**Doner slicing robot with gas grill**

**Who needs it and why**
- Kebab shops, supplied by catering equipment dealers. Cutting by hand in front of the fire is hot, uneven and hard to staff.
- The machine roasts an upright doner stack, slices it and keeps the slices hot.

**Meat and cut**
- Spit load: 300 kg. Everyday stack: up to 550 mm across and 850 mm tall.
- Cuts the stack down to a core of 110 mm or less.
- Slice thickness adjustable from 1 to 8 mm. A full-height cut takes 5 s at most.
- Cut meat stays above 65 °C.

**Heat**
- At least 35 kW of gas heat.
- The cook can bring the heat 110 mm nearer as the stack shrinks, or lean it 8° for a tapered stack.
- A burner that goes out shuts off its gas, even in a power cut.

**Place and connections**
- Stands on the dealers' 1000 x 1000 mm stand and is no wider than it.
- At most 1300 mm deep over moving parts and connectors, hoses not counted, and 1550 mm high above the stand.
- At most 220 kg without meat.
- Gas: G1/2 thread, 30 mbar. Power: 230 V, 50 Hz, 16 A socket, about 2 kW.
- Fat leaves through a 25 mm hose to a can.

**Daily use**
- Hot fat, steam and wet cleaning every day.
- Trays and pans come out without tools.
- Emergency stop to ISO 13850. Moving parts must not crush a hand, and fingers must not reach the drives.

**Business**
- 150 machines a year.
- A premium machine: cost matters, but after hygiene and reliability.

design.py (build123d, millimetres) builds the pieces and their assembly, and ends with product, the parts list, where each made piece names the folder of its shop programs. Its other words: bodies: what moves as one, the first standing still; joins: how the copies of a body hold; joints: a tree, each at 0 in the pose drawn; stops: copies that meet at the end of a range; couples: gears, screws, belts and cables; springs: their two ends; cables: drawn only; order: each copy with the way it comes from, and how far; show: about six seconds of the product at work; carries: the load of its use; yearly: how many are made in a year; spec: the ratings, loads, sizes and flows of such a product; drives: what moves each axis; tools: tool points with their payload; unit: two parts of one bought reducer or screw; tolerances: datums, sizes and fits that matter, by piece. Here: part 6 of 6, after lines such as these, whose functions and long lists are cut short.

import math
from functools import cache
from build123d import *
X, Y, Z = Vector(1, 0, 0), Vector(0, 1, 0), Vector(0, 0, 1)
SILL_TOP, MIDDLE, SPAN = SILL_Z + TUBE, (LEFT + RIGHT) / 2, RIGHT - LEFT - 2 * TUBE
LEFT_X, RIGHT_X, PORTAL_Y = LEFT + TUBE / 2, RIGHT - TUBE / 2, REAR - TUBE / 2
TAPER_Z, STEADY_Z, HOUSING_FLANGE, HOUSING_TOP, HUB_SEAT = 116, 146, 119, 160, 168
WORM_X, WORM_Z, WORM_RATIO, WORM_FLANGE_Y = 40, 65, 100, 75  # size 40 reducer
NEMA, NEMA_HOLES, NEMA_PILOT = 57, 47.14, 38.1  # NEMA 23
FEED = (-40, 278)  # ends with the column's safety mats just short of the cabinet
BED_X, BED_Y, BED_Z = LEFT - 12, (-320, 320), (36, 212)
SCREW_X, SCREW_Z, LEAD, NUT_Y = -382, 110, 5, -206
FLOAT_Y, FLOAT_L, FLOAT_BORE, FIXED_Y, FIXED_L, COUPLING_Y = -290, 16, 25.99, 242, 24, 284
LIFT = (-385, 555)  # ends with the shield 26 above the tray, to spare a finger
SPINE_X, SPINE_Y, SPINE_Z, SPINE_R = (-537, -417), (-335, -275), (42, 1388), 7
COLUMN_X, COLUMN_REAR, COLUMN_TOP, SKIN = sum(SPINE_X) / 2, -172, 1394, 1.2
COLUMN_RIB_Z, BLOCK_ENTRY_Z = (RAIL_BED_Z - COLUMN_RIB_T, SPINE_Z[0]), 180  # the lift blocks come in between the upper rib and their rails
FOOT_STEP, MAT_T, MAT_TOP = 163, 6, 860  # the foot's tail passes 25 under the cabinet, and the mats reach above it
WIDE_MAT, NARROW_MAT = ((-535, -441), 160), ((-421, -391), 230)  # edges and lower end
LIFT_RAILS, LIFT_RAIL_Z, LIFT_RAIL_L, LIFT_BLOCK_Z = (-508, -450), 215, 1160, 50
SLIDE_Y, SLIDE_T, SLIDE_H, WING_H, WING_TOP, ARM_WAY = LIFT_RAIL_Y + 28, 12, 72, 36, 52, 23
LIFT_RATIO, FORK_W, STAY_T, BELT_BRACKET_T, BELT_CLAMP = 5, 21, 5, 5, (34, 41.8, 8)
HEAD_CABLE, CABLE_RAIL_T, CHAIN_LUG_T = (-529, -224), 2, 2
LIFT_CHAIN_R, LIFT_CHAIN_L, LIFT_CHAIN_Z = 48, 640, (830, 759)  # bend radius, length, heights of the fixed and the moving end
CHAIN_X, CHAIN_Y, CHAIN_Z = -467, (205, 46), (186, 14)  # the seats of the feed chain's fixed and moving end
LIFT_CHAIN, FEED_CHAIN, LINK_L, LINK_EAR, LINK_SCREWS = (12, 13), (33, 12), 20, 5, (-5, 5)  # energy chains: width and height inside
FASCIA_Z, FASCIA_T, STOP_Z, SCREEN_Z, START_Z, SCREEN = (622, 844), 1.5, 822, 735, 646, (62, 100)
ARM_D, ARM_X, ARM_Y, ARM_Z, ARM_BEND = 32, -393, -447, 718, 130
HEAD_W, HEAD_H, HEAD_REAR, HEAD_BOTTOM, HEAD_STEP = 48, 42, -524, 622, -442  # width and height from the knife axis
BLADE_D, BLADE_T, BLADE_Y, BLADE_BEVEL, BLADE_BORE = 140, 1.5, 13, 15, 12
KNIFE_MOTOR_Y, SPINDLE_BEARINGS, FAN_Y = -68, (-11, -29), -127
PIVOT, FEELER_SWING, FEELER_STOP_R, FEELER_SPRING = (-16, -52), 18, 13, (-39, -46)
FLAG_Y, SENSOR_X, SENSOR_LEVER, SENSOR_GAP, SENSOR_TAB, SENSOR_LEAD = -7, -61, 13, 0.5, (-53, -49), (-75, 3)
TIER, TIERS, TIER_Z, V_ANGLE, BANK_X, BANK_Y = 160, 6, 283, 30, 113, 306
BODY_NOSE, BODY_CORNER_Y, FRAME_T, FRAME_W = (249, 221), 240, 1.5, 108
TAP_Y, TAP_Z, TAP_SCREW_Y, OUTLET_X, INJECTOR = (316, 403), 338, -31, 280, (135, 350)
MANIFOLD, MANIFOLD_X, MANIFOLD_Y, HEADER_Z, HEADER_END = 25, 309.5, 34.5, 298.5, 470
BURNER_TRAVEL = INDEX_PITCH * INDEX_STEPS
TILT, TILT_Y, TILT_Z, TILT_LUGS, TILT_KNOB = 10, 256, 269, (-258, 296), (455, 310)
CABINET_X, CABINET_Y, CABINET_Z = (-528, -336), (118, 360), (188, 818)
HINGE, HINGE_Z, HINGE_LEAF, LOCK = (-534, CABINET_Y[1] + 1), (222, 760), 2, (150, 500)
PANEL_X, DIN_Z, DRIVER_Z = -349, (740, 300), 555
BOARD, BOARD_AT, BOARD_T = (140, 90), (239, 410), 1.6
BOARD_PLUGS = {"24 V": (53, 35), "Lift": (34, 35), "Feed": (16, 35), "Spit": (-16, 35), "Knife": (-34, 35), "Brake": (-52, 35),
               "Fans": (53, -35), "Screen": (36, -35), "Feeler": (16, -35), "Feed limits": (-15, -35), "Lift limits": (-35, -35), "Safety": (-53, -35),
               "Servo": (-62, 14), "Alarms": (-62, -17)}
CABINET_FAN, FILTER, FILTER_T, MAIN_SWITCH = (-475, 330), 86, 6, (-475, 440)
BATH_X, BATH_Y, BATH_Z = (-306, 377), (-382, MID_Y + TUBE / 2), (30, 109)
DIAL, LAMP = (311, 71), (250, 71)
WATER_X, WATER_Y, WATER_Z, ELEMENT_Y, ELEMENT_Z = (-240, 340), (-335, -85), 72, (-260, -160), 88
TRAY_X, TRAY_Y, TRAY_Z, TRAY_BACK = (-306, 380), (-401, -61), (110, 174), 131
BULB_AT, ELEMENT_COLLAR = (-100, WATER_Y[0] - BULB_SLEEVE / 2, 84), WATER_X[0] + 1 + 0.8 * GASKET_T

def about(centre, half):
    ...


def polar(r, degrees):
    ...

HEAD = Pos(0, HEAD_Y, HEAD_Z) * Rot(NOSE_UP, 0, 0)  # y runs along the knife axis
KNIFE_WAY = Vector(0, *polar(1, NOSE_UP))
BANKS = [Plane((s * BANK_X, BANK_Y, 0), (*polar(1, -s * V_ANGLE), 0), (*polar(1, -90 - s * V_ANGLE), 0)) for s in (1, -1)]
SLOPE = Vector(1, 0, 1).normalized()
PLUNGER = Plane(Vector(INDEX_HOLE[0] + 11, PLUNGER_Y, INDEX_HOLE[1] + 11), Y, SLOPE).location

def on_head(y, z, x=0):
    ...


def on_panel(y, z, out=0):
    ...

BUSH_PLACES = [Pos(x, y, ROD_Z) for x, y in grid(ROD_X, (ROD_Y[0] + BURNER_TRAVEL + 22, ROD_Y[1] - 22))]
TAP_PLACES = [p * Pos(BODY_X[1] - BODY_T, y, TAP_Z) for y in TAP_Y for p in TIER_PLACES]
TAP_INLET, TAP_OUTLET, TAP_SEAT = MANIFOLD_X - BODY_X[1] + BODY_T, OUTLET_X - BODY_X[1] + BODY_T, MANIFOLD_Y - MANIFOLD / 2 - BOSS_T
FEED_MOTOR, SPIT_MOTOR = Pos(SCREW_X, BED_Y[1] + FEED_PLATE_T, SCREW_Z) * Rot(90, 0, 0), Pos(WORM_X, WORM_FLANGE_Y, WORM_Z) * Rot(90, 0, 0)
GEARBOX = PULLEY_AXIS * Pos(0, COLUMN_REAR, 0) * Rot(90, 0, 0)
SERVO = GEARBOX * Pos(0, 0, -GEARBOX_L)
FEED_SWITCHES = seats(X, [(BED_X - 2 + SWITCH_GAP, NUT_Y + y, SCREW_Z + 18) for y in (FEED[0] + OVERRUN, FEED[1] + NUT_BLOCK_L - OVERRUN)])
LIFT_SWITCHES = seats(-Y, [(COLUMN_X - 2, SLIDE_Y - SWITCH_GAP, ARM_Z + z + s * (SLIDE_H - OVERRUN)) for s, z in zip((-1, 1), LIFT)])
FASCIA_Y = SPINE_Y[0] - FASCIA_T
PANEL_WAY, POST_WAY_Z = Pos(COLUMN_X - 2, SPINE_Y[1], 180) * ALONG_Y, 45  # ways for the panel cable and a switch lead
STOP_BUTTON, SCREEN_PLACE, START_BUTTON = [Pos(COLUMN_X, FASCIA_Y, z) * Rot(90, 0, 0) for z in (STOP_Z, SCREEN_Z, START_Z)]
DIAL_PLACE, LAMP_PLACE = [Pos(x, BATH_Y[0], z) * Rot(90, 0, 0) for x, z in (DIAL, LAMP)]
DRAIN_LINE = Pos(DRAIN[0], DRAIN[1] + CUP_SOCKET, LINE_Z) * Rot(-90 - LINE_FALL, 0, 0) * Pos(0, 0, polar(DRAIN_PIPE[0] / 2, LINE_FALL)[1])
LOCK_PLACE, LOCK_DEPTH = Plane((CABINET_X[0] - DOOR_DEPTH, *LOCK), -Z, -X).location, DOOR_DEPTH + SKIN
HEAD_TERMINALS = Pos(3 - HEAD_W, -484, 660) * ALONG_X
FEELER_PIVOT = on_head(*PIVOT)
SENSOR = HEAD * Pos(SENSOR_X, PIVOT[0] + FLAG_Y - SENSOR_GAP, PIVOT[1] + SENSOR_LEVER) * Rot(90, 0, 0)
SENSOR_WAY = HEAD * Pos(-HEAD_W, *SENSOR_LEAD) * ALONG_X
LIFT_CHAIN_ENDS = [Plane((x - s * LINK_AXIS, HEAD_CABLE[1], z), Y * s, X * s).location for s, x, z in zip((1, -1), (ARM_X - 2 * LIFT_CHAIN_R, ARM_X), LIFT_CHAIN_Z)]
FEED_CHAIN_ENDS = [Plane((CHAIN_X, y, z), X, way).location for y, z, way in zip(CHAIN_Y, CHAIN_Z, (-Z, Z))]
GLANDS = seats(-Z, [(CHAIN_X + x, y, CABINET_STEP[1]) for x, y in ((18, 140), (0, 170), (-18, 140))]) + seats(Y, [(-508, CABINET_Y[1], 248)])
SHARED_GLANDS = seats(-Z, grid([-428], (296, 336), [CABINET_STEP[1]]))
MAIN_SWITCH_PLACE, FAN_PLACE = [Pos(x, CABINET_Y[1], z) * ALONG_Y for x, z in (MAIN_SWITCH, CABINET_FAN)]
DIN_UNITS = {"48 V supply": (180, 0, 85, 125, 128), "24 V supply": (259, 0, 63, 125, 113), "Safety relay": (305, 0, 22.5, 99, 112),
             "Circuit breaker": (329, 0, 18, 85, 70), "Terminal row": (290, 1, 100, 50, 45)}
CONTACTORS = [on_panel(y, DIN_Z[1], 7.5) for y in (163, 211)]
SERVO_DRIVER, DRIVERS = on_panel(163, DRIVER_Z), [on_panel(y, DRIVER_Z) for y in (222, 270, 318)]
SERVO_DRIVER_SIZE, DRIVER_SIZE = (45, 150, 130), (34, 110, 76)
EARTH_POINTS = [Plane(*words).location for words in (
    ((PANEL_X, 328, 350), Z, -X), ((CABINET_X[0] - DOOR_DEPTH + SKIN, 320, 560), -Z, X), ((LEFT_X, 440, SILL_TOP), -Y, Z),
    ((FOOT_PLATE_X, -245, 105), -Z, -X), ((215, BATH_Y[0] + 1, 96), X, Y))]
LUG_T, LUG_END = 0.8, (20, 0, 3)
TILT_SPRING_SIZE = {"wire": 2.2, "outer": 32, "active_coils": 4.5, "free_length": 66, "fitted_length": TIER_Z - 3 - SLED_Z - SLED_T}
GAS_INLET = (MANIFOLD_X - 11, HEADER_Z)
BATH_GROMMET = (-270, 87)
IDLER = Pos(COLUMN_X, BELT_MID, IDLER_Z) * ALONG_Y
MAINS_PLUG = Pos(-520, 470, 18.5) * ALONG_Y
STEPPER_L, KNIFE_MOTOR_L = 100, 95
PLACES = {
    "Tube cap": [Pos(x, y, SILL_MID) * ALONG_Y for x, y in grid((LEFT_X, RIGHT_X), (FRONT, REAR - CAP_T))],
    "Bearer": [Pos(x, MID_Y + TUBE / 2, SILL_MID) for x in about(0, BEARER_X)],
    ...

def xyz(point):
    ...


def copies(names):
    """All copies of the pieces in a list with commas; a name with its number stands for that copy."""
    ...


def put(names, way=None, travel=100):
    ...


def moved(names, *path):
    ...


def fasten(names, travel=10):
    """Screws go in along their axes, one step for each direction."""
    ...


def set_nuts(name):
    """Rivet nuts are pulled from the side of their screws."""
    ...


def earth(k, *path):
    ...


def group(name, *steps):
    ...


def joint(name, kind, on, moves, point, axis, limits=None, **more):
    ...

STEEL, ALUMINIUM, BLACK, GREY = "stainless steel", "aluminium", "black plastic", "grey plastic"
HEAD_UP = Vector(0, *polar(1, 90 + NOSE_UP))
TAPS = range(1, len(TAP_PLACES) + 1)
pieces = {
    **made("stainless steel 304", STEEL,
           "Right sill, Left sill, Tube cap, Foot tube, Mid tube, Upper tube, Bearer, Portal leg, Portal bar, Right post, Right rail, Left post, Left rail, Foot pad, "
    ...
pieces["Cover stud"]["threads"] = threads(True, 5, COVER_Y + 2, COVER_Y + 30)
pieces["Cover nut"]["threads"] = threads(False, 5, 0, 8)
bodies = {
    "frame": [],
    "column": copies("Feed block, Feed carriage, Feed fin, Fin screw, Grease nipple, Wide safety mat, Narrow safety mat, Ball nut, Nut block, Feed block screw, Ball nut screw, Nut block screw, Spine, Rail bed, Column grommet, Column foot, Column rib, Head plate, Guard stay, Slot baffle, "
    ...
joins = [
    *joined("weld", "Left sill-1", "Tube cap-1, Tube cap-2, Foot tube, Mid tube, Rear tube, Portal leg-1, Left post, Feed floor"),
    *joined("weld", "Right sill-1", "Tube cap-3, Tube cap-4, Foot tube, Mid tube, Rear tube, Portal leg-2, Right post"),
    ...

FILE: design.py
joints = [
    joint("feed", "slide", "frame", "column", (BED_X, NUT_Y, SCREW_Z), Y, FEED),
    joint("lift", "slide", "column", "head", (COLUMN_X, SPINE_Y[1], ARM_Z), Z, LIFT),
    joint("knife", "hinge", "head", "knife", HEAD, KNIFE_WAY),
    joint("spit", "hinge", "frame", "spit", (0, 0, TAPER_Z), Z),
    joint("feeler", "hinge", "head", "feeler", FEELER_PIVOT, X, (-FEELER_SWING, 0)),
    joint("feed screw", "hinge", "frame", "feed screw", (SCREW_X, FIXED_Y, SCREW_Z), Y),
    joint("lift pulley", "hinge", "column", "lift pulley", GEARBOX, Y),
    joint("lift rotor", "hinge", "column", "lift rotor", SERVO, Y),
    joint("idler", "hinge", "column", "idler", IDLER, Y),
    joint("spit rotor", "hinge", "frame", "spit rotor", SPIT_MOTOR, Y),
    joint("index pin", "slide", "burner carriage", "index pin", PLUNGER, SLOPE, (0, 6), holds_by=["Index pin-1", "Index plunger-1"]),
    joint("burner slide", "slide", "frame", "burner carriage", BUSH_PLACES[0], -Y, (0, BURNER_TRAVEL), after={"index pin": 6}, holds_by=["Index pin-1", "Right bracket-1"]),
    joint("burner tilt", "hinge", "burner carriage", "burner", (MIDDLE, TILT_Y, TILT_Z), X, (0, TILT), holds_by=["Tilt knob-1", "Burner carriage-1"]),
    *[joint(f"tap {k}", "hinge", "burner", f"tap {k}", place, X, (0, 90), holds_by=[f"Tap plug-{k}", f"Gas tap-{k}"]) for k, place in zip(TAPS, TAP_PLACES)],
    joint("lock", "hinge", "door", "lock", LOCK_PLACE, X, (0, 90), holds_by=["Lock barrel-1", "Door lock-1"]),
    joint("door", "hinge", "frame", "door", (*HINGE, HINGE_Z[0]), -Z, (0, 110), after={"lock": 90}),
    joint("bath dial", "hinge", "frame", "bath dial", DIAL_PLACE, Y, (0, 270), holds_by=["Thermostat shaft-1", "Thermostat-1"]),
]


def cable(d, *points, finish="black rubber"):
    """Through (point, direction) on the frame, or (body, point, direction)."""
    return {"d": d, "finish": finish, "through": [[p[0] if len(p) == 3 else "frame", xyz(p[-2]), xyz(Vector(p[-1]).normalized())] for p in points]}


def terminal(name, up=0, along=0):
    """A point on the front of a unit in the cabinet."""
    place, depth = {**{n: (on_panel(y, DIN_Z[row], 7.5), size[2]) for n, (y, row, *size) in DIN_UNITS.items()},
                    "Contactor-1": (CONTACTORS[0], 57), "Contactor-2": (CONTACTORS[1], 57), "Servo driver": (SERVO_DRIVER, SERVO_DRIVER_SIZE[2]),
                    **{n: (p, DRIVER_SIZE[2]) for n, p in zip(("Feed driver", "Spit driver", "Knife driver"), DRIVERS)},
                    **{n: (on_panel(*BOARD_AT, 10) * Pos(*p) * Pos(0, 3), BOARD_T) for n, p in BOARD_PLUGS.items()}}[name]
    return (place * Pos(along, up, depth)).position


def leaving(point, toward):
    """Out of a terminal into the room behind the door, and on toward another point."""
    way = Vector(0, toward.Y - point.Y, toward.Z - point.Z).normalized()
    return [(point, -X), (Vector(LOOM_X + 20, point.Y, point.Z), -X)][:1 + (point.X > LOOM_X + 30)] + [(Vector(LOOM_X, point.Y, point.Z) + 20 * way, way)]


def jumper(d, a, b):
    return cable(d, *leaving(a, b), *[(p, -way) for p, way in leaving(b, a)[::-1]], finish="grey rubber")


def through_gland(point, gland, offset=(0, 0)):
    top = gland.position + (*offset, 0)
    between = (point.Y + top.Y) / 2
    if point.Z > BOARD_AT[1] - BOARD[1]:
        inner = [*leaving(point, top), (Vector(LOOM_X + 20, between, top.Z + 110), -Z)]
    else:
        inner = [(point, -X), (Vector(CHAIN_X, between, point.Z), Y * math.copysign(1, top.Y - point.Y))][:1 + (abs(top.Y - point.Y) > 80)]
    return [*inner, (top + 14 * Z, -Z), (top - 16 * Z, -Z)]


def link_point(place, chain, across, along):
    return (place * Pos(across, along, LINK_EAR + chain[1] / 2)).position


def feed_loop(across):
    """From the feed chain's fixed end to its moving one; both links open toward +y."""
    upper, lower = [link_point(p, FEED_CHAIN, across, 0) + LINK_L / 2 * Y for p in FEED_CHAIN_ENDS]
    return [(upper, Y), ("column", lower, -Y)]


def lift_loop(across):
    """From the lift chain's foot to the carriage; both links open upward."""
    foot, end = [link_point(p, LIFT_CHAIN, 0, LINK_L / 2) + across * Y for p in LIFT_CHAIN_ENDS]
    centre = (foot.Z + end.Z + LIFT_CHAIN_L - math.pi * LIFT_CHAIN_R) / 2
    return [("column", foot, Z), ("column", (foot.X, foot.Y, centre), Z), ("column", (foot.X + LIFT_CHAIN_R, foot.Y, centre + LIFT_CHAIN_R), X), ("head", end, -Z)]


def to_column(point, k):
    """The servo's, the panel's or the head's cable: through its own gland and the feed chain, onto the cable tray."""
    (upper, _), (_, lower, _) = loop = feed_loop((10.5, 0.5, -10)[k])
    return [*through_gland(point, GLANDS[k]), (upper - LINK_L * Y, Y), *loop, ("column", lower - LINK_L * Y, -Y)]


def under_pan(point, k):
    """One of the three cables that pass over the feed motor to the inside of the frame."""
    y = 345 + 7 * k
    return [*through_gland(point, SHARED_GLANDS[1], polar(5, 270 + 120 * k)), ((-398, y, 150), X), ((-320, y, 135), X)]


def earth_wire(k, body, *points):
    """From a stud's lug, green."""
    lug = EARTH_POINTS[k - 1] * Pos(LUG_END)
    return cable(3, (body, lug, Plane(lug).x_dir), *points, finish="green rubber")


LOOM_X, PANEL_JOINT, HEAD_JOINT = -510, Vector(COLUMN_X - 22, -295, SCREEN_Z - 70), Vector(3 - HEAD_W, ARM_Y, ARM_Z)
MAT_Y = COLUMN_REAR + SKIN + MAT_T / 2
SWITCH_BACK = Vector(MAIN_SWITCH[0], CABINET_Y[1] - 45, MAIN_SWITCH[1])
SERVO_PLUG, BATH_PLUG = (SERVO * Pos(0, -38, -70)).position, Vector(DIAL[0] - 20, BATH_Y[0] + 16, DIAL[1] + 8)
cables = [
    # The mains lead is 3 m long and drawn short
    cable(9, (MAINS_PLUG.position, -Y), ((-516, 425, 70), Z), ((-512, 420, 195), Z), (GLANDS[3].position + 16 * Y, -Y), (GLANDS[3].position - 14 * Y, -Y),
          ((-498, 296, 300), Z), ((-480, 278, 395), Z), (SWITCH_BACK - 5 * Z, Y)),
    cable(6, (SWITCH_BACK + 5 * Z, -Y), ((LOOM_X, 290, 490), Z), *[(p, -way) for p, way in leaving(terminal("Circuit breaker", -20), SWITCH_BACK)[::-1]], finish="grey rubber"),
    *[jumper(d, terminal(*a), terminal(*b)) for d, a, b in (
        (6, ("Circuit breaker", 20), ("Terminal row", 5, -25)), (4, ("Terminal row", 5, -10), ("24 V supply", -35)), (6, ("Terminal row", -5, 40), ("Contactor-1", -8)),
        (6, ("Contactor-1", 8, 12), ("Contactor-2", 8, -12)), (6, ("Contactor-2", 8, 10), ("48 V supply", -35, 20)), (6, ("Contactor-2", -8), ("Servo driver", -50)),
        (5, ("48 V supply", -35, -20), ("Feed driver", 35)), (5, ("48 V supply", -15, -20), ("Spit driver", 35)), (5, ("48 V supply", 5, -20), ("Knife driver", 35)),
        (4, ("24 V supply", -15, 15), ("24 V",)), (4, ("24 V supply", 30, 15), ("Safety relay", 25)), (4, ("Safety relay", -25), ("Contactor-1", 8, -12)),
        (4, ("Lift",), ("Servo driver", -25)), (4, ("Feed",), ("Feed driver", -15)), (4, ("Spit",), ("Spit driver", -15)), (4, ("Knife",), ("Knife driver", -15)),
        (4, ("Brake",), ("Safety relay", -12)), (4, ("Safety",), ("Safety relay", 12)),
        *[(3, (plug,), ("Terminal row", 10, 40 - 12 * k)) for k, plug in enumerate(("Fans", "Feeler", "Lift limits"))], (4, ("Safety relay", 0), ("Terminal row", 5, 25)),
        (4, ("Safety relay", -32), ("Contactor-2", 0, 15)), (4, ("Safety relay", 32), ("Servo driver", 50)),
        (5, ("Servo",), ("Servo driver", -38)), (3, ("Alarms",), ("Feed driver", -27)), (3, ("Feed driver", 15), ("Spit driver", 15)), (3, ("Spit driver", 24), ("Knife driver", 24)),
        (4, ("Screen",), ("Terminal row", 10, 2)), (5, ("Knife driver", -38), ("Terminal row", -12, -30)))],
    earth_wire(1, "frame", ((-375, 328, 385), -X), ((-420, 326, 345), -Z), (terminal("Terminal row", 10, -44), X)),
    earth_wire(2, "door", ((-515, 318, 490), -Z), ((-500, 310, 400), -Z), ((-450, 320, 325), X), (terminal("Terminal row", 10, -34), X)),
    earth_wire(3, "frame", ((LEFT_X, 385, 125), Z - Y), ((-385, 366, 150), -X), ((-422, 336, 172), -Y), *[(p, -way) for p, way in through_gland(terminal("Terminal row", -5, -5), SHARED_GLANDS[0], (5, 0))[::-1]]),
    # Column and bath take their earth from the cores of the servo's and the bath's cable
    earth_wire(4, "column", ("column", (-449, -205, 58), Y), ("column", (-452, -90, 62), Y), ("column", SERVO_PLUG + (8, -15, 0), -X)),
    earth_wire(5, "frame", (BATH_PLUG + 6 * Z, X)),
    cable(1.5, ((DIAL[0], BATH_Y[0] + 26, BULB_AT[2]), Y), ((DIAL[0] - 25, BULB_AT[1], BULB_AT[2]), -X), (Vector(BULB_AT) + 10 * X, -X), finish="copper"),  # the thermostat's capillary
    cable(3, *leaving(terminal("Terminal row", -5, -25), FAN_PLACE.position)[:1], ((-435, 315, 295), -X), ((-455, 322, 293), Y - X), ((-462, CABINET_Y[1] - SKIN - 25, 291.5), Y)),
    *[cable(4, *feed_loop(across), finish=BLACK) for across in about(0, FEED_CHAIN[0] / 2 + 1)],  # the chains' side bands
    *[cable(3, *lift_loop(across), finish=BLACK) for across in about(0, LIFT_CHAIN[0] / 2 + 1)],
    cable(11, *to_column(terminal("Servo driver", 35), 0), ("column", SERVO_PLUG, -Y)),
    # The panel cable parts behind the screen into leads for the two buttons and the lift's limit switches; their plugs are left off
    cable(7, *to_column(terminal("Terminal row", -5, 25), 1), ("column", (CHAIN_X, -170, 25), -Y), ("column", (COLUMN_X, -235, 110), Z), ("column", PANEL_WAY, -Y),
          ("column", (COLUMN_X - 22, -310, 230), Z), ("column", PANEL_JOINT, Z), ("column", (COLUMN_X - 10, FASCIA_Y + 30, SCREEN_Z - 30), -Y)),
    *[cable(3, ("column", PANEL_JOINT, Z * math.copysign(1, end.Z - PANEL_JOINT.Z)), ("column", (end.X - 14, end.Y + 10, end.Z), X), ("column", end, -Y))
      for end in (STOP_BUTTON.position + 44 * Y, START_BUTTON.position + 32 * Y)],
    *[cable(3, ("column", PANEL_JOINT, Z * s), ("column", (COLUMN_X - 22, -295, p.position.Z - 60 * s), Z * s), ("column", p.position - 54 * Y - 14 * s * Z, Z * s), ("column", p.position - 42 * Y, Y))
      for s, p in zip((-1, 1), LIFT_SWITCHES)],
    # The safety mats lie in series, in both channels of the stop circuit; their lead is plugged to the panel cable on the cable tray
    cable(4, ("column", (NARROW_MAT[0][0], MAT_Y + SKIN, 280), -X), ("column", (WIDE_MAT[0][1], MAT_Y, 280), -X)),
    cable(4, ("column", (WIDE_MAT[0][0] + 4, MAT_Y, WIDE_MAT[1]), -Z), ("column", (WIDE_MAT[0][0] + 4, MAT_Y, 85), -Z), ("column", (-497, -150, 66), X), ("column", (CHAIN_X, -120, 31), Y - 0.3 * Z)),
    # The head cable's sheath ends at the arm's mouth, and its cores go on to the terminals
    cable(10, *to_column(terminal("Terminal row", -5, -15), 2), ("column", (CHAIN_X - 10, -150, 25), -Y), ("column", (*HEAD_CABLE, 130), Z), ("column", (*HEAD_CABLE, 750), Z),
          ("column", link_point(LIFT_CHAIN_ENDS[0], LIFT_CHAIN, 0, -LINK_L / 2), Z), *lift_loop(0), ("head", link_point(LIFT_CHAIN_ENDS[1], LIFT_CHAIN, 0, -LINK_L / 2), -Z),
          ("head", (ARM_X, SLIDE_Y - 8, ARM_Z - 4), -Y),
          ("head", (ARM_X, ARM_Y + ARM_BEND, ARM_Z), -Y), ("head", Vector(ARM_X + ARM_BEND, ARM_Y + ARM_BEND, ARM_Z) + (*polar(ARM_BEND, 225), 0), X - Y),
          ("head", (ARM_X + ARM_BEND, ARM_Y, ARM_Z), X), ("head", HEAD_JOINT - 12 * X, X)),
    cable(6, ("head", HEAD_JOINT - 12 * X, X), ("head", HEAD_JOINT + (9, -12, -22), -Z - 0.6 * Y), ("head", HEAD_TERMINALS * Pos(-17, 7, 9), -Z), finish="grey rubber"),
    cable(5, ("head", HEAD_TERMINALS * Pos(-2, -9, 16), X), ("head", on_head(KNIFE_MOTOR_Y - KNIFE_MOTOR_L + 12, -NEMA / 2), HEAD_UP)),
    cable(2.5, ("head", HEAD_TERMINALS * Pos(-8, -4, 16), X), ("head", on_head(FAN_Y - 2, -46, 26), X + 0.5 * HEAD_UP), ("head", on_head(FAN_Y, -30, 38), HEAD_UP)),
    cable(3, ("head", SENSOR * Pos(0, 0, 43), -KNIFE_WAY), ("head", on_head(SENSOR_LEAD[0] - 2, -28, SENSOR_X), HEAD_UP), ("head", on_head(SENSOR_LEAD[0], -10, SENSOR_X), HEAD_UP), ("head", SENSOR_WAY, X),
          ("head", on_head(-82, -10, -35), -HEAD_UP - 0.6 * KNIFE_WAY), ("head", on_head(-104, -36, -33), -HEAD_UP - KNIFE_WAY), ("head", (-14, -474, 680), -Z), ("head", HEAD_TERMINALS * Pos(-6, 6, 16), -X)),
    cable(7, *through_gland(terminal("Feed driver", -38), SHARED_GLANDS[0], (-3, 0)), ((-434, 335, 122), Y), ((SCREW_X - NEMA / 2, 375, SCREW_Z), X)),
    cable(6, *under_pan(terminal("Spit driver", -38), 2), ((-60, 280, 85), X - Y), ((WORM_X, WORM_FLANGE_Y + STEPPER_L, WORM_Z + 15), -Y)),
    cable(6, *under_pan(terminal("Terminal row", -5, 10), 1), ((BATH_GROMMET[0], 280, BATH_GROMMET[1]), -Y), ((BATH_GROMMET[0], BATH_Y[1], BATH_GROMMET[1]), -Y),
          ((-285, -120, 80), -Y), ((-285, -310, 80), -Y), ((-230, -360, 88), X), ((250, -348, 88), X), (BATH_PLUG, X)),
    *[cable(3, ((DIAL[0] - 20, BATH_Y[0] + 16, DIAL[1] - 5 * k), -X), ((240, -343, 78 - 5 * k), -X), ((-235, -352, 78 - 5 * k), -X), ((-278, -310, 92), Y), ((-278, y - 16, 92), Y), ((WATER_X[0] - 22, y, ELEMENT_Z), X))
      for k, y in enumerate(ELEMENT_Y)],
    cable(3, ((DIAL[0] - 20, BATH_Y[0] + 22, DIAL[1] - 12), -X), ((LAMP[0] + 12, -342, LAMP[1] - 4), -X), ((LAMP[0], BATH_Y[0] + 28, LAMP[1]), -Y)),
    cable(4, *under_pan(terminal("Feed limits"), 0), ((-300, 300, 120), -Y), ((-303, FEED_SWITCHES[1].position.Y + 25, 128), -Y), (FEED_SWITCHES[1].position + 42 * X, -X)),
    cable(3, ((-303, 140, 122), -Y), ((-309, 97, 112), -Y), ((LEFT_X, 20, SILL_TOP + POST_WAY_Z), -Y), ((LEFT_X, -70, SILL_TOP + POST_WAY_Z), -Y), ((-309, FEED_SWITCHES[0].position.Y + 17, 125), -Y), (FEED_SWITCHES[0].position + 42 * X, -X)),
    *[cable(2, ("burner", tap.position + (TAP_OUTLET - 8) * X, -X), ("burner", (s * 150 + 80, tap.position.Y + 22, tap.position.Z + 30), -X),
            ("burner", bank.from_local_coords((s * 60, tap.position.Z + 30, -FRAME_T - 42)), bank.z_dir), finish="copper")
      for k, tap in enumerate(TAP_PLACES) for s, bank in [((1, BANKS[0]), (-1, BANKS[1]))[k // TIERS]]],
]

order = [
    put("Left sill"), put("Foot tube, Mid tube, Rear tube", X, 100), put("Right sill", X), put("Bearer", Z), put("Tube cap-1, Tube cap-3", -Y), put("Tube cap-2, Tube cap-4", Y),
    put("Foot pad", -Z), put("Portal leg, Left post, Right post", Z), put("Upper tube", Y), put("Left rail, Right rail", Z), put("Portal bar", Z), put("Cabinet bearer", -X),
    put("Pan peg-1", X), put("Pan peg-2", -X), put("Pan runner", -Y), put("Pan post", Z), put("Spit bridge", Z), put("Feed floor", -X), put("Stop hook", X),
    put("Drain line", Plane(DRAIN_LINE).z_dir, 780), put("Drain cup", -Y, 30), put("Hose tail", Y), put("Bath floor", Z), *earth(3, 30 * Z),
    *[step for name in ("Bed", "Beam cover", "Left bracket", "Right bracket", "Top clamp", "Bath") for step in set_nuts(name)], put("Levelling foot", -Z),
    put("Post grommet-1", -Y, 20), put("Post grommet-2", Y, 20),
    group("spit gearmotor", put("Spit reducer, Worm wheel, Worm"), put("Spit motor, Spit motor rotor", Y), *fasten("Spit motor screw")),
    moved("@spit gearmotor", 130 * Y, 150 * Z), *fasten("Reducer screw"), put("Spit housing", Z),
    group("spit shaft", put("Spit shaft"), put("Taper bearing inner, Taper bearing outer", -Z, 120), put("Steady bearing inner, Steady bearing outer", Z), put("Reducer key", Y)),
    put("@spit shaft", Z, 180), *fasten("Spit housing screw"), group("seal cap", put("Seal cap"), put("Spit seal", -Z)), put("@seal cap", Z), *fasten("Seal cap screw"), put("Hub key", Y),
    put("Feed bed", -X), *fasten("Bed screw"), put("Feed switch", X, 60), put("Feed switch nut", X, 40), put("Feed rail", -X), *fasten("Feed rail screw"),
    group("feed screw", put("Ball screw, Ball nut"), put("Grease nipple-5", -Y, 15), put("Nut block", Y, 560), *fasten("Ball nut screw"),
          group("rear stop", put("Floating block-2"), put("Feed buffer-2", -Y)), put("@rear stop", Y, 240), put("Fixed block", Y), put("Thrust bearing inner-1, Thrust bearing outer-1", Y),
          put("Thrust bearing inner-2, Thrust bearing outer-2", Y), put("Screw lock nut", Y), put("Bearing cover", Y), *fasten("Bearing cover screw"), put("Feed coupling", Y),
          group("front stop", put("Floating block-1"), put("Feed buffer-1", Y)), put("@front stop", -Y), put("Floating bearing inner, Floating bearing outer", -Y)),
    put("@feed screw", -X), *fasten("Fixed block screw, Floating block screw"), put("Feed motor plate", Y), *fasten("Feed plate screw"),
    put("Feed motor, Feed motor rotor", Y), *fasten("Feed motor screw"), *fasten("Coupling set screw"),
    group("feed carriage", put("Feed carriage"), put("Feed block", X), *fasten("Feed block screw"), put("Grease nipple-1, Grease nipple-2", -Y, 15), put("Grease nipple-3, Grease nipple-4", Y, 15),
          group("lower fin", put("Feed fin-1"), put("Column stud-1, Column stud-3, Column stud-5", -X, 20)), put("@lower fin", -Z),
          group("upper fin", put("Feed fin-2"), put("Column stud-2, Column stud-4, Column stud-6", -X, 20)), put("@upper fin", Z), *fasten("Fin screw")),
    put("@feed carriage", -Y, 320), *fasten("Nut block screw"), put("Feed end", -X), *fasten("Feed end screw"),
    group("beam cover", put("Beam cover"), put("Beam front", -Y)), put("@beam cover", Z), *fasten("Beam cover screw"),
    group("head", put("Head side"), put("Arm", -X), put("Arm flange", Y), put("Head belly", X), put("Spring peg-1", -HEAD_UP, 20), put("Back plate", KNIFE_WAY), put("Hood lug", X), put("Head frame", X),
          put("Feeler lug, Slice guide", -HEAD_UP), put("Sensor tab", -X), put("Head hood", HEAD_UP - Y), put("Hood washer", HEAD_UP, 10), *fasten("Hood screw"), put("Sensor grommet", -X, 20), put("Head terminals", X), *fasten("Terminal screw"),
          group("spindle", put("Spindle"), put("Spindle bearing inner-1, Spindle bearing outer-1", KNIFE_WAY), put("Spindle bearing inner-2, Spindle bearing outer-2", -KNIFE_WAY),
                put("Spindle housing", KNIFE_WAY), put("Spindle circlip", -KNIFE_WAY), put("Spindle seal", KNIFE_WAY),
                group("blade hub", put("Blade hub"), put("Drive pin", KNIFE_WAY, 20)), put("@blade hub", KNIFE_WAY),
                put("Knife coupling", -KNIFE_WAY), put("Knife motor, Knife motor rotor", -KNIFE_WAY), *fasten("Knife motor screw"), *fasten("Spindle set screw", 40)),
          put("@spindle", KNIFE_WAY, 200), *fasten("Spindle screw"), put("Blade", KNIFE_WAY), put("Blade washer", KNIFE_WAY), *fasten("Blade screw"),
          group("head cover", put("Head cover"), put("Head fan", -X), *fasten("Head fan screw"), put("Head fan nut", -X, 20)), put("@head cover", X), *fasten("Head cover screw"),
          group("knife cover", put("Knife cover"), put("Knife rim", -KNIFE_WAY), put("Cover stud, Cover peg", -KNIFE_WAY)), put("@knife cover", KNIFE_WAY), put("Cover nut", -KNIFE_WAY, 20),
          moved("Feeler sensor", 18 * KNIFE_WAY, -60 * HEAD_UP), moved("Sensor nut", -14.5 * KNIFE_WAY, -60 * HEAD_UP),
          put("Feeler stop pin-1", -X, 30), put("Feeler stop pin-2", X, 30), put("Feeler plunger", -HEAD_UP, 20), put("Deflector", -HEAD_UP), *fasten("Deflector screw"),
          group("shield", put("Splash shield"), put("Shield rib", Y, 170)), put("@shield", X), moved("Shield screw", 60 * X, 150 * Y),
          # The feeler goes in last, the way it comes out for washing
          group("feeler shoe", put("Feeler"), put("Feeler peg", HEAD_UP, 20), put("Feeler spring", HEAD_UP, 30)), put("@feeler shoe", -HEAD_UP), put("Feeler pin", -X, 130)),
    group("column", put("Spine"), put("Rail bed", Y), put("Column foot", Y), put("Column rib-1", -Z, 150), put("Column rib-2", -Z), put("Head plate", Z), put("Guard stay", Z), put("Slot baffle", Y),
          put("Cable rail, Cable tray", -X), *earth(4, -30 * X), put("Column grommet", Y, 20),
          put("Feed chain end-2", Z), put("Feed chain screw-3, Feed chain screw-4", Z, 20),
          moved("Lift rail-1", 20 * Y, 35 * X, 100 * Y), put("Lift rail-2", Y), *fasten("Lift rail screw"), put("Lift chain end-1", X, 40), put("Lift chain screw-1, Lift chain screw-2", X, 25),
          moved("Lift block-1, Lift block-2", (BLOCK_ENTRY_Z - ARM_Z - LIFT_BLOCK_Z) * Z, 150 * Y), moved("Lift block-3, Lift block-4", (BLOCK_ENTRY_Z - ARM_Z + LIFT_BLOCK_Z) * Z, 150 * Y),
          put("Lift switch", Y), put("Lift switch nut", Y), put("Lower lift buffer", Z), put("Upper lift buffer", -Z), put("Lift carriage", Y), *fasten("Lift block screw"),
          group("chain lug", put("Chain lug"), put("Lift chain end-2", -X), put("Lift chain screw-3, Lift chain screw-4", -X, 25)), put("@chain lug", Y), *fasten("Chain lug screw"),
          group("lift drive", put("Lift gearbox, Lift gearbox sun, Lift gearbox output"), put("Lift motor plate", -Y), *fasten("Gearbox screw"), put("Lift pulley", -Y),
                *fasten("Pulley set screw"), put("Lift motor, Lift motor rotor", Y), *fasten("Servo screw"), *fasten("Servo set screw", 30)),
          put("@lift drive", -X, 150), *fasten("Lift plate screw"),
          group("idler", put("Idler"), put("Idler bearing inner-1, Idler bearing outer-1", Y), put("Idler bearing inner-2, Idler bearing outer-2", Y),
                put("Idler spacer-1", -Y), put("Idler spacer-2", Y), put("Idler yoke", Z), put("Idler pin", Y), *fasten("Idler set screw")),
          put("@idler", Y), *fasten("Tension screw"), put("Belt bracket", Y), *fasten("Belt bracket screw"), {**put("Lift belt"), "in_place": "threaded"},
          put("Belt clamp", Y), *fasten("Belt clamp screw"),
          group("fascia", put("Fascia"), put("Stop button, Stop mushroom", -Y), put("Stop button nut", Y), put("Touch screen", -Y), put("Start button", -Y), put("Start button nut", Y)),
          put("@fascia", -Y), *fasten("Fascia screw")),
    put("@column", -X, 250), put("Column washer", -X, 15), put("Column nut", -X, 15), put("@head", X, 200), *fasten("Arm screw"), put("Arm grommet", Y, 30),
    group("column shell", put("Column shell"), put("Lift motor cover", Y)), moved("@column shell", 100 * Z, -200 * X), *fasten("Shell screw, Shell foot screw"),
    put("Slot cover", X), *fasten("Slot cover screw, Stay screw"), put("Column cap", Z), *fasten("Cap screw, Cap sunk screw"), put("Wide safety mat, Narrow safety mat", Y, 30),
    put("Feed cover", -Y, 680), *fasten("Feed cover screw"),

    group("cabinet", put("Cabinet floor"), put("Chain bracket", -Z), put("Cabinet body", -Y),
          group("mounting plate", put("Mounting plate"), put("Board spacer", X, 30), *set_nuts("DIN rail"), *set_nuts("Driver"), *earth(1, -30 * X)),
          put("@mounting plate", Z, 600), put("Cabinet back", Y), put("Door rail", -X), put("Cabinet top", Z), *set_nuts("Hinge"),
          put("Cable gland-1, Cable gland-2, Cable gland-3, Shared gland", -Z), put("Cable gland-4", Y), put("Feed chain end-1", -Z), put("Feed chain screw-1, Feed chain screw-2", -Z, 20),
          moved("Gland nut-1, Gland nut-2, Gland nut-3", 30 * Z, 30 * Y, -200 * X), moved("Shared gland nut", 30 * Z, -30 * Y, -200 * X), moved("Gland nut-4", -40 * Y, -150 * X)),
    put("@cabinet", -X, 250), *fasten("Cabinet screw"),
    put("DIN rail, Servo driver, Stepper driver, Knife driver", -X, 250), *fasten("DIN rail screw, Driver screw"), put("Control board", -X, 250), *fasten("Board screw"),
    put("48 V supply, 24 V supply, Safety relay, Circuit breaker, Terminal row, Contactor", -X, 250),
    moved("Cabinet fan", -25 * Y, -150 * X), put("Filter mat", Y), put("Filter spacer", Y), put("Filter grille", Y), *fasten("Cabinet fan screw"), moved("Cabinet fan nut", -15 * Y, -150 * X),
    put("Main switch", Y), moved("Main switch nut", -60 * Y, -150 * X), put("Mains plug", Y),
    group("door", put("Cabinet door"), put("Hinge sleeve", Y), *earth(2, 30 * X), put("Door gasket", X), put("Door lock, Lock barrel", -X), put("Lock nut", X), put("Lock cam", X), *fasten("Lock screw")),
    moved("@door", 11 * Y, -60 * X), moved("Hinge pin-1", -22 * Z, 30 * Y), moved("Hinge pin-2", 22 * Z, 30 * Y), *fasten("Hinge screw"),
    group("bath", put("Bath deck"), put("Water pan", -Z), put("Element end", -X), put("Water pan end", X), put("Drain pipe", -Z), put("Bulb sleeve", -Y), put("Bath housing", -Z), put("Bath back", Y), *earth(5, 15 * Y, -100 * Z),
          group("element", put("Bath element"), put("Element gasket", -X, 30)), moved("@element", 30 * X, 60 * Z), put("Element nut", -X, 30),
          moved("Thermostat, Thermostat shaft", 19 * Y, -100 * Z), put("Thermostat nut", -Y), put("Bath dial", -Y), put("Bath lamp", -Y), put("Lamp nut", Y, 32), put("Bath grommet", Y)),
    put("Drain seal", Z, 20), put("@bath", Z, 200), *fasten("Bath screw"), put("Standpipe", Z),
    group("right bracket", put("Right bracket"), put("Right ear-1", -Y), put("Right ear-2", Y)), put("@right bracket", Z), *fasten("Right bracket screw"),
    group("left bracket", put("Left bracket"), put("Left ear-1", -Y), put("Left ear-2", Y)), put("@left bracket", X), *fasten("Left bracket screw", 90),
    group("right rod", put("Guide rod-2"), put("Bush block-3", -Y, 250), put("Bush block-4", Y)), put("@right rod", -X),
    group("left rod", put("Guide rod-1"), put("Bush block-1", -Y, 250), put("Bush block-2", Y)), put("@left rod", X),
    put("Rod washer-1, Rod washer-2", -Y, 10), put("Rod washer-3, Rod washer-4", Y, 10), *fasten("Rod screw"),
    group("burner carriage", put("Burner carriage"), put("Carriage lug, Burner rest, Spring seat-1, Spring seat-2", Z), put("Tilt pin", X, 30), put("Index plunger, Index pin", SLOPE), put("Index nut", -SLOPE, 30)),
    put("@burner carriage", SLOPE), *fasten("Bush screw"), put("Tilt spring", Z),
    group("burner", put("Burner floor"), put("Body lug, Spring seat-3, Spring seat-4", -Z), put("Burner frame", Z), put("Centre strip", -Y), put("Heat wing-1, Drip hook-1", BANKS[0].z_dir), put("Heat wing-2, Drip hook-2", BANKS[1].z_dir),
          put("Left wall", -X), put("Tilt nut", X), put("Stop lug", -X),
          put("Right wall", X), put("Lid lug", Z), put("Handle plate", -X), put("Handle", X), *fasten("Handle screw"), put("Right burner, Left burner", Y, 200),
          *[moved(f"Mesh-{TIERS * b + k + 1}", 3 * bank.z_dir, 60 * Z, 150 * bank.z_dir) for b, bank in enumerate(BANKS) for k in range(TIERS)], *fasten("Burner screw"),
          group("manifold", put("Gas header"), put("Manifold", Z), put("Tap boss", -Y, 15), put("Manifold cap", Z), put("Header cap", -Y), put("Inlet cap", Y), put("Gas inlet", Y), put("Header foot", -Z),
                *[step for k in TAPS for step in (group(f"sealed tap {k}", put(f"Gas tap-{k}, Tap plug-{k}"), put(f"Tap seal-{k}", Y, 10)), moved(f"@sealed tap {k}", -2.5 * Y, -90 * X))],
                *fasten("Tap flange screw")),
          moved("@manifold", -20 * X, 1000 * Z), *fasten("Tap screw, Header screw"), put("Gas knob", X),
          moved("Short gas pipe", 7 * Y, 45 * Z, 200 * Y), moved("Long gas pipe", 7 * Y, 45 * Z, 200 * Y), put("Burner lid", Z), *fasten("Lid screw, Lid side screw"),
          group("burner back", put("Burner back"), put("Heat baffle", -Y)), put("@burner back", Y), *fasten("Back screw")),
    moved("@burner", 11 * X, 60 * Z, -400 * Y), put("Tilt keeper", -X, 20), put("Tilt knob", -X, 20),
    # Pans, hub and tray go in last, the way they come out for washing
    group("drip pan", put("Drip pan"), put("Right pan side, Left pan side", Z), put("Pan collar", Z)), moved("@drip pan", 62 * Z, -500 * Y), put("Rear pan", X, 700), put("Hub", Z),
    group("tray", put("Tray"), put("Tray side-1", -X), put("Tray side-2", X), put("Tray spout, Steam pipe", Z), put("Tray insert", Z)),
    {**put("@tray", -Y, 400), "turn": {"at": [0, TRAY_Y[1], TRAY_Z[0]], "axis": xyz(X), "angle": -4}},
    put("Top clamp", Z), *fasten("Top clamp screw"),
    group("top arm", put("Top arm"), put("Top arm end", -Y), put("Top arm cap", Y)), put("@top arm", -Y, 150), *fasten("Top arm screw"),
    # The spit goes in upright under the fixed arm, as at every change
    group("spit", put("Spit foot"), put("Spit bar", Z), put("Spit disc", Z, 1000), put("Spit tip", Z)), moved("@spit", 16 * Z, -150 * Y),
    group("socket", put("Spit socket"), put("Socket bush", -Z)), put("@socket", Z),
]

product = {
    "name": "Automatic doner kebab slicing robot with gas grill",
    "yearly": 150,
    "pieces": pieces,
    "bodies": bodies,
    "joins": joins,
    "joints": joints,
    "stops": [{"joint": "feeler", "at": a, "between": ["Feeler-1", other]} for a, other in ((-FEELER_SWING, "Feeler stop pin-1"), (0, "Back plate-1"))]
    + [{"joint": "feed", "at": FEED[0], "between": ["Ball nut-1", "Feed buffer-1"]}, {"joint": "feed", "at": FEED[1], "between": ["Ball nut-1", "Feed buffer-2"]},
       {"joint": "lift", "at": LIFT[0], "between": ["Lift carriage-1", "Lower lift buffer-1"]}, {"joint": "lift", "at": LIFT[1], "between": ["Lift carriage-1", "Upper lift buffer-1"]},
       {"joint": "burner tilt", "at": 0, "between": ["Burner floor-1", "Burner rest-1"]}, {"joint": "burner tilt", "at": TILT, "between": ["Tilt keeper-1", "Burner carriage-1"]},
       {"joint": "burner slide", "at": 0, "between": ["Bush block-4", "Right ear-2"]}, {"joint": "burner slide", "at": BURNER_TRAVEL, "between": ["Bush block-3", "Right ear-1"]}],
    "couples": [
        {"follows": "feed screw", "drive": "feed", "ratio": -360 / LEAD, "between": ["Ball screw-1", "Ball nut-1"], "unit": True},
        {"follows": "lift pulley", "drive": "lift", "between": ["Belt clamp-1", "Lift pulley-1"], "belt": "Lift belt-1"},
        {"follows": "idler", "drive": "lift pulley", "between": ["Lift pulley-1", "Idler-1"], "belt": "Lift belt-1"},
        {"follows": "lift rotor", "drive": "lift pulley", "ratio": LIFT_RATIO, "between": ["Lift gearbox sun-1", "Lift gearbox output-1"], "unit": True},
        {"follows": "spit rotor", "drive": "spit", "ratio": WORM_RATIO, "between": ["Worm-1", "Worm wheel-1"], "unit": True},
    ],
    "drives": [
        {"joint": "feed", "by": ["Feed motor-1", "Feed motor rotor-1"], "rated": 600, "peak": 1200, "speed": 80},
        {"joint": "lift", "by": ["Lift motor-1", "Lift motor rotor-1"], "rated": 300, "peak": 600, "speed": 250, "brake": True},
        {"joint": "knife", "by": ["Knife motor-1", "Knife motor rotor-1"], "rated": 0.45, "peak": 1.2, "speed": 18000},
        {"joint": "spit", "by": ["Spit motor-1", "Spit motor rotor-1"], "rated": 40, "peak": 55, "speed": 18},  # the driver's current limit spares the hub key's seat
    ],
    "tools": [{"on": "Blade-1", "at": xyz(on_head(BLADE_Y + BLADE_T, 0)), "payload_kg": 5}],
    "springs": [{"copy": "Feeler spring-1", "from": ["head", xyz(on_head(FEELER_SPRING[1], -HEAD_H, FEELER_SPRING[0]))],
                 "to": ["feeler", xyz(on_head(FEELER_SPRING[1], PIVOT[1] - 10, FEELER_SPRING[0]))]}]
    + [{"copy": copy, "from": ["burner carriage", xyz(p)], "to": ["burner", xyz(p * Pos(0, 0, TILT_SPRING_SIZE["fitted_length"]))]} for copy, p in zip(copies("Tilt spring"), PLACES["Tilt spring"])],
    # Mains, 230 V 16 A: plug, main switch, C16 breaker with 30 mA trip, terminal row. From there 1200 W bath (thermostat, cut-out, lamp), the 24 V supply and,
    #   through both contactors in series, the servo driver and the 48 V supply. The earth core ends on the earth terminals; cabinet, door, frame, column and bath each have a stud.
    # 48 V 10 A: feed and spit stepper drivers (4 A phases, the spit's limited to 3.1 A for its 55 N m; motor and encoder in one cable each) and the knife driver (3.5 A, 9 A at peak).
    #   The head cable is a 10 mm chain cable: 3 x 0.75 for the knife, and screened pairs for its Hall lines, the fan and the feeler.
    # 230 V servo driver: lift motor, absolute encoder, brake and the column's earth in one 11 mm hybrid chain cable.
    # 24 V 5 A: control board, touch screen, both fans, lift brake, safety relay, contactor coils, limit switches and feeler sensor.
    # Stop: the button's two NC contacts go through the panel cable to the safety relay, which drops both contactors and the brake; the start button resets it.
    #   The two safety mats on the column's back lie in the same two channels: a hand between column and cabinet shorts them, and the feed stops within 3 mm.
    # Brake: the servo driver's own release output switches the board's brake transistor, so that the brake falls in whenever the servo trips, boots or isn't enabled.
    # Control board: step and direction to three drivers, speed to the knife driver, the servo's enable and ready lines, the other drivers' alarm contacts in series,
    #   four limit inputs, feeler input, RS-485 to the screen. An alarm, a lost ready or a feeler signal under its 0.8 V at rest stops all axes.
    # Each tap's flame failure valve is held open by its burner's thermocouple, without mains.
    "cables": cables,
    "order": order,
    "show": [
        {"move": {"lift": 480, "knife": 1080, "spit": 40}, "seconds": 1.5},
        {"move": {"feed": 200, "knife": 1800, "feeler": -9}, "seconds": 1},
        {"move": {"lift": -380, "knife": 3600}, "seconds": 2.5, "steady": True},
        {"move": {"feed": 0, "knife": 4320, "feeler": 0, "spit": 80}, "seconds": 1},
        {"move": {"lift": 0, "knife": 5040, "spit": 120}, "seconds": 1},
    ],
    "tolerances": {
        "Spit shaft": {"features": [{"at": [15, 0, z + 8], "size": "js5", "ra": 0.8} for z in (TAPER_Z, STEADY_Z)]},
        "Spit housing": {"features": [{"at": [0, 0, STEADY_Z], "d": 55, "size": "JS7", "ra": 0.8}]},
        "Spindle": {"features": [{"at": [7.5, 0, z + 4], "size": "js6", "ra": 0.8} for z in SPINDLE_BEARINGS]},
        "Spindle housing": {"features": [{"at": [0, 0, sum(SPINDLE_BEARINGS) / 2], "d": 32, "size": "JS7", "ra": 0.8}]},
        "Blade": {"features": [{"at": [0, 0, BLADE_T / 2], "d": BLADE_BORE, "size": "H7", "ra": 0.8}]},
    },
    "carries": [{"on": ["Spit disc-1"], "newtons": 2940}],
    "spec": {"size": [940, None, 1400], "grams": 195000, "volts": 230, "watts": 2000, "mates": [["Gas inlet-1", "G1/2"]],
             # The burners' floor and carriage lie below the flames, in the intake air; their temperatures are estimates
             "hot": {c: celsius for names, celsius in (("Right burner, Left burner", 850), ("Bath element", 110), ("Burner floor", 100), ("Burner rest, Burner carriage", 70)) for c in copies(names)},
             "flows": [{"of": "gas", "bar": 0.03, "in": [GAS_INLET[0], HEADER_END + 30, HEADER_Z], "out": [INJECTOR[0], INJECTOR[1] - 6, TAP_Z],
                        "open": {"tap 1": 90}, "shut": {"tap 1": 0}, "bore": 3}]},
}
